**Background**

High-purity gas and vacuum lines are joined with 1/4 in. stainless steel face seal fittings. Each joint needs a new gasket at every remake. Fitters often work overhead or inside crowded cabinets, where a loose gasket falls out or sits off centre before the nut is tight. We need a single-use face seal gasket that holds itself on one half of the open fitting.

**Goals**

- Stay on that half in any position, hands free. Push-on and pull-off forces are each 1 to 10 N.
- Arrive as one item that cannot come apart in the bag.
- Be placed with gloved fingers that do not touch the sealing faces.
- Seal nitrogen, argon, helium and hydrogen at up to 351 bar, and vacuum down to 1e-9 mbar.
- Leak no more than 1e-8 std cm³/s of helium.
- Leave the fitting's beads unmarked, since they are reused.

**Constraints**

- Volume: 1,000,000 a year.
- Temperature: -28 to 315 °C.
- Both halves of the fitting carry a round bead on a 7.85 mm circle, 0.4 mm proud. Their bore is 4.6 mm and must not be narrowed.
- The gland's head is 11.4 ± 0.1 mm in diameter. A 12.65 mm collar on the gland ends 4.8 mm from its tip. The product may reach at most 3 mm back from the head's front face.
- The opposite male body has a 12.2 mm nose.
- The nut, 9/16-18 UNF with a minor diameter of at least 12.75 mm, must pass over the product.
- The nut is turned 1/8 turn past finger tight. A quarter turn by mistake must not put clamping load on anything but the seal.
- Leaking gas must be able to reach the nut's test port.
- Supplied clean for high-purity gas.

# The design

**Two jobs that differ a thousandfold**

At 351 bar the gas pushes the fitting apart over the bead circle with 35.1 MPa × 48.4 mm² = 1.70 kN. Holding the product on the open fitting takes a few newtons. The nut and beads must carry the first load, and nothing that does the second may stand in their way.

The nut sets the travel. Its pitch is 25.4/18 = 1.411 mm, so 1/8 turn closes the joint by 0.18 mm and a quarter turn by 0.35 mm. If all of that goes into the gasket, each bead sinks 0.09 or 0.18 mm. Of its 0.4 mm height, 0.31 or 0.22 mm is left. Whatever stands in front of the gasket's face must be lower than 0.22 mm.

**Soft seal, hard spring**

One piece with its own fingers would be simplest. But the seal must be softer than the beads, and a soft finger bends once and stays bent. I therefore use two pieces: a soft flat gasket, and a thin spring retainer that holds it by the rim.

Polymer seals lose to 315 °C and to the helium limit. I choose nickel alloy 200, annealed, with silver plating. The silver fills fine scratches and suits the four gases named. The retainer is stainless steel 316L strip, half hard, with a yield of 760 MPa or more.

**Which half of the fitting to grip**

The retainer could grip the male nose or the gland's head. Between the 12.2 mm nose and the 12.75 mm nut there is 0.275 mm a side. A 0.10 mm sheet leaves 0.175 mm there for lead-in and spring travel. The 11.4 mm head leaves 0.675 mm a side, so the fingers go on the gland. The male body comes up from the other side, towards a low lip that it must not touch.

**A cup that stays below the bead**

The retainer is a cup of 12.6 mm outside diameter, which leaves 0.075 mm a side in the nut. Its inside is 12.4 mm and the gasket is 12.3 mm, so the gasket can shift only 0.05 mm from the cup's centre. The lip's opening is 10 mm: well outside the bead circle, and 1.15 mm a side smaller than the gasket.

The corner between lip and wall is the difficulty. A drawn corner needs a radius, here 0.6 mm inside. A 12.3 mm washer with only a 0.1 mm edge radius would ride up on it, and the lip would stand 0.38 mm before the sealing face. That is more than the 0.31 mm of bead left after a normal tightening, so the lip would be clamped. I round the gasket's front rim to 0.5 mm so that it nests in the corner. The lip then stands 0.11 mm before the face, and 0.11 mm clear of the nose even after a quarter turn.

**Six narrow fingers**

Each finger leans inward by 12° from the gasket's back edge, then by 30° to a waist, and flares outward at 35° to its tip. The waists lie on an 11.1 mm circle, so an 11.4 mm head bends each finger by 0.15 mm. The tips open to 11.7 mm, which takes in the largest head of 11.5 mm.

Three wide fingers would also centre the cup. But a finger cut from a cup is curved across its width. At 3.6 mm wide it arches by 0.26 mm, over twice the sheet's thickness, and is stiff and highly stressed at its edges. At 1.8 mm wide the arch is 0.065 mm, so I use six of these.

A flat finger 0.10 mm thick, held rigidly 1.86 mm from the waist, would press with 3EIδ/L³ = 3 × 193,000 × 0.00015 × 0.15 / 1.86³ = 2 N. The thin rim gives way under it, and I estimate about 1 N. Pull-off at a friction of 0.3 is then 6 × 0.95 × 0.3 = 1.7 N.

At 1 N the bending stress is about 500 MPa near the root (1 N × 1.66 mm / 0.0033 mm³), and higher at the edges because of the arch. I expect the edges just to reach yield. Annealed strip would take a set, hence the half-hard temper. Sheet of 0.15 mm would raise the stress by half at the same bend.

**The gasket's ring**

The bore is 6.2 mm: wider than the 4.6 mm passage, so it cannot narrow the flow, and well inside the bead circle. At 351 bar the hoop stress at the bore is 35.1 × (12.3² + 6.2²)/(12.3² − 6.2²) = 59 MPa, about 60% of the yield of annealed nickel. With the gas's own 35 MPa on the bore the equivalent stress is 94 MPa, close to yield there, but the whole ring yields only at about 100 × ln(12.3/6.2) = 68 MPa of gas. The thickness is 0.7 mm, so even a quarter turn leaves 0.35 mm between the two grooves.

**Made by the million**

A million a year is one every seven seconds of a single shift, which is press work for both pieces.

- **Gasket.** Bore and rim are blanked in one stroke from bright annealed strip. The rim is coined round, with a pilot in the bore to hold the size. Tumbling, polishing and silver plating follow. This asks for one thickness and no recesses.
- **Retainer.** A star-shaped blank is stamped, drawn to a shallow cup with its fingers splayed, and pierced, all in one transfer press. This asks for rounded finger tips and roots, a corner radius of several thicknesses (here six), and no undercut before closing. Electropolishing removes the burrs. There is no annealing, which would cost the fingers their spring.

There are no bought parts.

**Closing the cup**

1. Inspect both gasket faces.
2. Lay the retainer lip down in a nest.
3. Drop in the gasket, rounded rim first, between the splayed fingers.
4. Fold rim and fingers inward with six jaws. The gasket's edge backs the bend, and a plain pin stops the waists at size.
5. Check the grip on a gauge pin, wash, dry and bag.

The gasket keeps 0.1 mm of play across and about 0.3 mm along the axis.

**Check against the brief**

- **Pull-off, 1 to 10 N: missed at the loosest fit.** With a head of 11.3 mm and a waist of 11.15 mm the bend is only 0.075 mm. I estimate 0.9 N at a friction of 0.3, and 0.6 N at 0.2. That is still about 100 times the product's weight of 0.006 N. A tighter waist would overstress the fingers on large heads. Before release the retainer needs more fingers of the same width instead, and a gentler flare to keep push-on below 10 N at the tightest fit. The model still has the six fingers and the 35° flare. Trials at both ends of the fit must show that the two forces then hold, since the rim gives way further under more fingers, and that the nut still clears the longer tips.
- **Push-on, 1 to 10 N: to be tested.** I estimate 5 N, and about 8 N at the tightest fit.
- **One item: met.** Lip opening (10 mm) and waists (11.1 mm) are both smaller than the gasket.
- **Gloved handling: to be tested.** The cup's rim is only 1 mm high, and the push must go in there or on the lip, clear of the gasket's face. A hard pinch on a finger bends it for good: the force that does so has to be worked out, and the rim made higher if a gloved grip reaches it.
- **351 bar, vacuum, helium leakage: to be tested** in a fitting. The ring's stress leaves room.
- **Gases: met** for the four named. Gases that attack silver need an unplated gasket.
- **Beads unmarked: to be tested.** The gasket is soft.
- **-28 to 315 °C: met** by the metals: nickel 200 is usable to 315 °C, 316L beyond. Whether the seal stays tight as it relaxes in the heat is to be tested.
- **Bore not narrowed: met**, 6.2 mm against 4.6 mm.
- **Nut passes: not yet shown.** The cup is 12.6 mm, and I estimate at most 12.65 mm once the head spreads the fingers. That leaves 0.05 mm a side, from which the cup's tolerance must still be taken; if it doesn't fit, the cup must be smaller. The spread tips reach about 12.5 mm at the tightest fit.
- **Reach of 3 mm at most: met**, about 2.4 mm at a quarter turn.
- **No clamping load on the lip: to be tested.** It is 0.11 mm clear at a quarter turn with the gasket centred in the cup, but only 0.02 mm with it against the wall, and a corner radius 0.05 mm too large would use that up. The corner must therefore come down to the rim's 0.5 mm; the model still has 0.6 mm. If the cup isn't pushed fully home, the nose slides it back against the fingers' friction alone.
- **Path to the test port: met**, between lip and nose at the front, and through gaps of about 4 mm between the fingers at the back.
- **Cleanliness: to be tested** on washed lots.
- **1,000,000 a year: not yet shown.** Press work suits both pieces, but the cycle for inspecting, closing and gauging must be worked out against the seven seconds.

The tightest fit bends a finger by 0.225 mm, past first yield at its root. I expect little lasting set, but this must be calculated from the strip's stress-strain curve before release and needs a trial on gauge pins, and it makes the waist's ± 0.05 mm the tolerance to watch.

design.py (build123d, millimetres) builds the pieces and their assembly, and ends with product, the parts list, where each made piece names the folder of its shop programs. Its other words: order: each copy with the way it comes from, and how far; stands: false if it is held, hung or bolted down; mounted: what a wall, door or bench holds; set: formed after fitting; part_of: the larger machine; yearly: how many are made in a year; spec: the ratings, loads, sizes and flows of such a product.

FILE: design.py
"""Face seal gasket, 1/4 in., captive in a retainer that clips onto the gland."""
from math import cos, radians, sqrt, tan

from build123d import *


# Gasket: face seal 1/4, sealed on both faces by beads of 7.85 diameter, 0.4 proud
GASKET_D = 12.3
BORE_D = 6.2
GASKET_T = 0.7
RIM_R = 0.5  # coined, to nest in the cup's corner
EDGE_R = 0.1

# Retainer cup: passes the 12.75 minor diameter of the 9/16-18 UNF nut
CUP_D = 12.6
CUP_H = 1
SHEET_T = 0.1
TEMPER = "half hard to ASTM A666, yield 760 MPa or more"
OPENING_D = 10
CORNER_R = 0.6

# Spring fingers: grip the head of a face seal 1/4 gland; a male body's 12.2 nose comes from the lip's side
GLAND_HEAD_D = 11.4  # plus or minus 0.1
WAIST_D = 11.1
FINGERS = 6
FINGER_W = 1.8
LENGTH = 3.4  # lip to finger tips
LEAN = 12  # inward from the knee, at the gasket's back edge
ELBOW_Z = 2.1
ELBOW_BEND_R = 2
HOOK = 30  # inward from the elbow
FLARE = 35  # outward from the waist, the gland's lead-in
BEND_R = 0.4
TIP_R = 0.5
ROOT_R = 0.5

WALL_R = CUP_D / 2 - SHEET_T
# The wall centres the gasket, and the lip stands 0.11 before its face, far lower than the bead.
SEAT_Z = SHEET_T + CORNER_R - RIM_R - sqrt(
    (CORNER_R - RIM_R) ** 2 - (GASKET_D / 2 - RIM_R - WALL_R + CORNER_R) ** 2)
# The corners of a finger's inner face; the waist is the bend round the apex.
KNEE_Z = SEAT_Z + GASKET_T
ELBOW_R = WALL_R - (ELBOW_Z - KNEE_Z) * tan(radians(LEAN))
APEX_R = WAIST_D / 2 + BEND_R * (1 - cos(radians(HOOK - FLARE) / 2) / cos(radians(HOOK + FLARE) / 2))
APEX_Z = ELBOW_Z + (ELBOW_R - APEX_R) / tan(radians(HOOK))
ENTRY_R = APEX_R + (LENGTH - APEX_Z) * tan(radians(FLARE))
FINGER_PATH = [(WALL_R, KNEE_Z), (ELBOW_R, ELBOW_Z), (APEX_R, APEX_Z), (ENTRY_R, LENGTH)]
BEND_RADII = [CORNER_R, BEND_R, ELBOW_BEND_R, BEND_R]


def make_gasket():
    with BuildPart() as gasket:
        with BuildSketch():
            Circle(GASKET_D / 2)
        extrude(amount=GASKET_T)
        fillet(gasket.edges().sort_by(Axis.Z)[0], RIM_R)
        fillet(gasket.edges().sort_by(Axis.Z)[-1], EDGE_R)
        Hole(BORE_D / 2)
        fillet(gasket.edges(Select.LAST).filter_by(GeomType.CIRCLE), EDGE_R)
    return gasket.part


def crown(length, width):
    """The outline of the retainer's rim and fingers, as a solid."""
    with BuildPart() as outline:
        with BuildSketch(Plane.YZ.offset(OPENING_D / 2)) as tab:
            Rectangle(width, length, align=(Align.CENTER, Align.MIN))
            fillet(tab.vertices().group_by(Axis.Y)[-1], TIP_R)
        finger = extrude(amount=CUP_D - OPENING_D, mode=Mode.PRIVATE)
        with PolarLocations(0, FINGERS):
            add(finger)
        Cylinder(CUP_D, CUP_H, align=(Align.CENTER, Align.CENTER, Align.MIN))
        roots = outline.edges().filter_by(GeomType.LINE).filter_by(Plane.XY).group_by(Axis.Z)[0]
        fillet(roots.group_by(SortBy.LENGTH)[-1], ROOT_R)
    return outline.part


def fingered_cup(finger_path):
    """The cup, lip on z = 0, with fingers whose inner face runs through finger_path (r, z)."""
    with BuildPart() as cup:
        with BuildSketch(Plane.XZ):
            with BuildLine():
                FilletPolyline((OPENING_D / 2, SHEET_T), (WALL_R, SHEET_T), *finger_path, radius=BEND_RADII)
                offset(amount=SHEET_T, side=Side.RIGHT)
            make_face()
        revolve(axis=Axis.Z)
        add(crown(finger_path[-1][1], FINGER_W), mode=Mode.INTERSECT)
    return cup.part


def make_retainer():
    """As set: rim and fingers lean in behind the gasket and keep it in the cup; the tips flare out."""
    return fingered_cup(FINGER_PATH)


if __name__ == "__main__":
    on_edge = Location((0, 0, CUP_D / 2), (0, -90, 0))
    assembly = Compound(children=[
        on_edge * make_retainer(),  # Retainer-1
        on_edge * Location((0, 0, SEAT_Z)) * make_gasket(),  # Gasket-1
    ])

product = {
    "name": "Face seal gasket with retainer, 1/4 in.",
    "yearly": 1000000,
    "pieces": {
        "Retainer": {"folder": "retainer", "material": "stainless steel 316L", "temper": TEMPER,
                     "finish": "stainless steel", "set": True},
        "Gasket": {"folder": "gasket", "material": "nickel alloy 200", "finish": "silver"},
    },
    # No join: the gasket is shut in, with 0.1 of play across to spread into under the beads, and 0.3 along the axis.
    "order": [{"put": ["Retainer-1"]}, {"put": ["Gasket-1"], "from": [-1, 0, 0], "travel": 2 * LENGTH}],
    "stands": False,
    "mounted": ["Retainer-1"],  # held on the gland by the friction of its fingers
    "part_of": "face seal fitting, 1/4 in.",
    "spec": {
        "size": [LENGTH, CUP_D, CUP_D],
        "grams": 0.61,
        "mates": [["Gasket-1", "face seal 1/4 gasket", [-SEAT_Z, 0, CUP_D / 2], [1, 0, 0]],
                  ["Gasket-1", "face seal 1/4 gasket", [-SEAT_Z - GASKET_T, 0, CUP_D / 2], [-1, 0, 0]],
                  ["Retainer-1", f"clip for a head of {GLAND_HEAD_D}"]],
        "vacuum": ["Gasket-1"],
        "wetted": ["Gasket-1"],
        "meets": ["N2", "Ar", "He", "H2"],
        "mbar": 1e-9,
        "bar": 351,
        "bake_c": 315,
        "range_c": [-28, 315],
    },
}
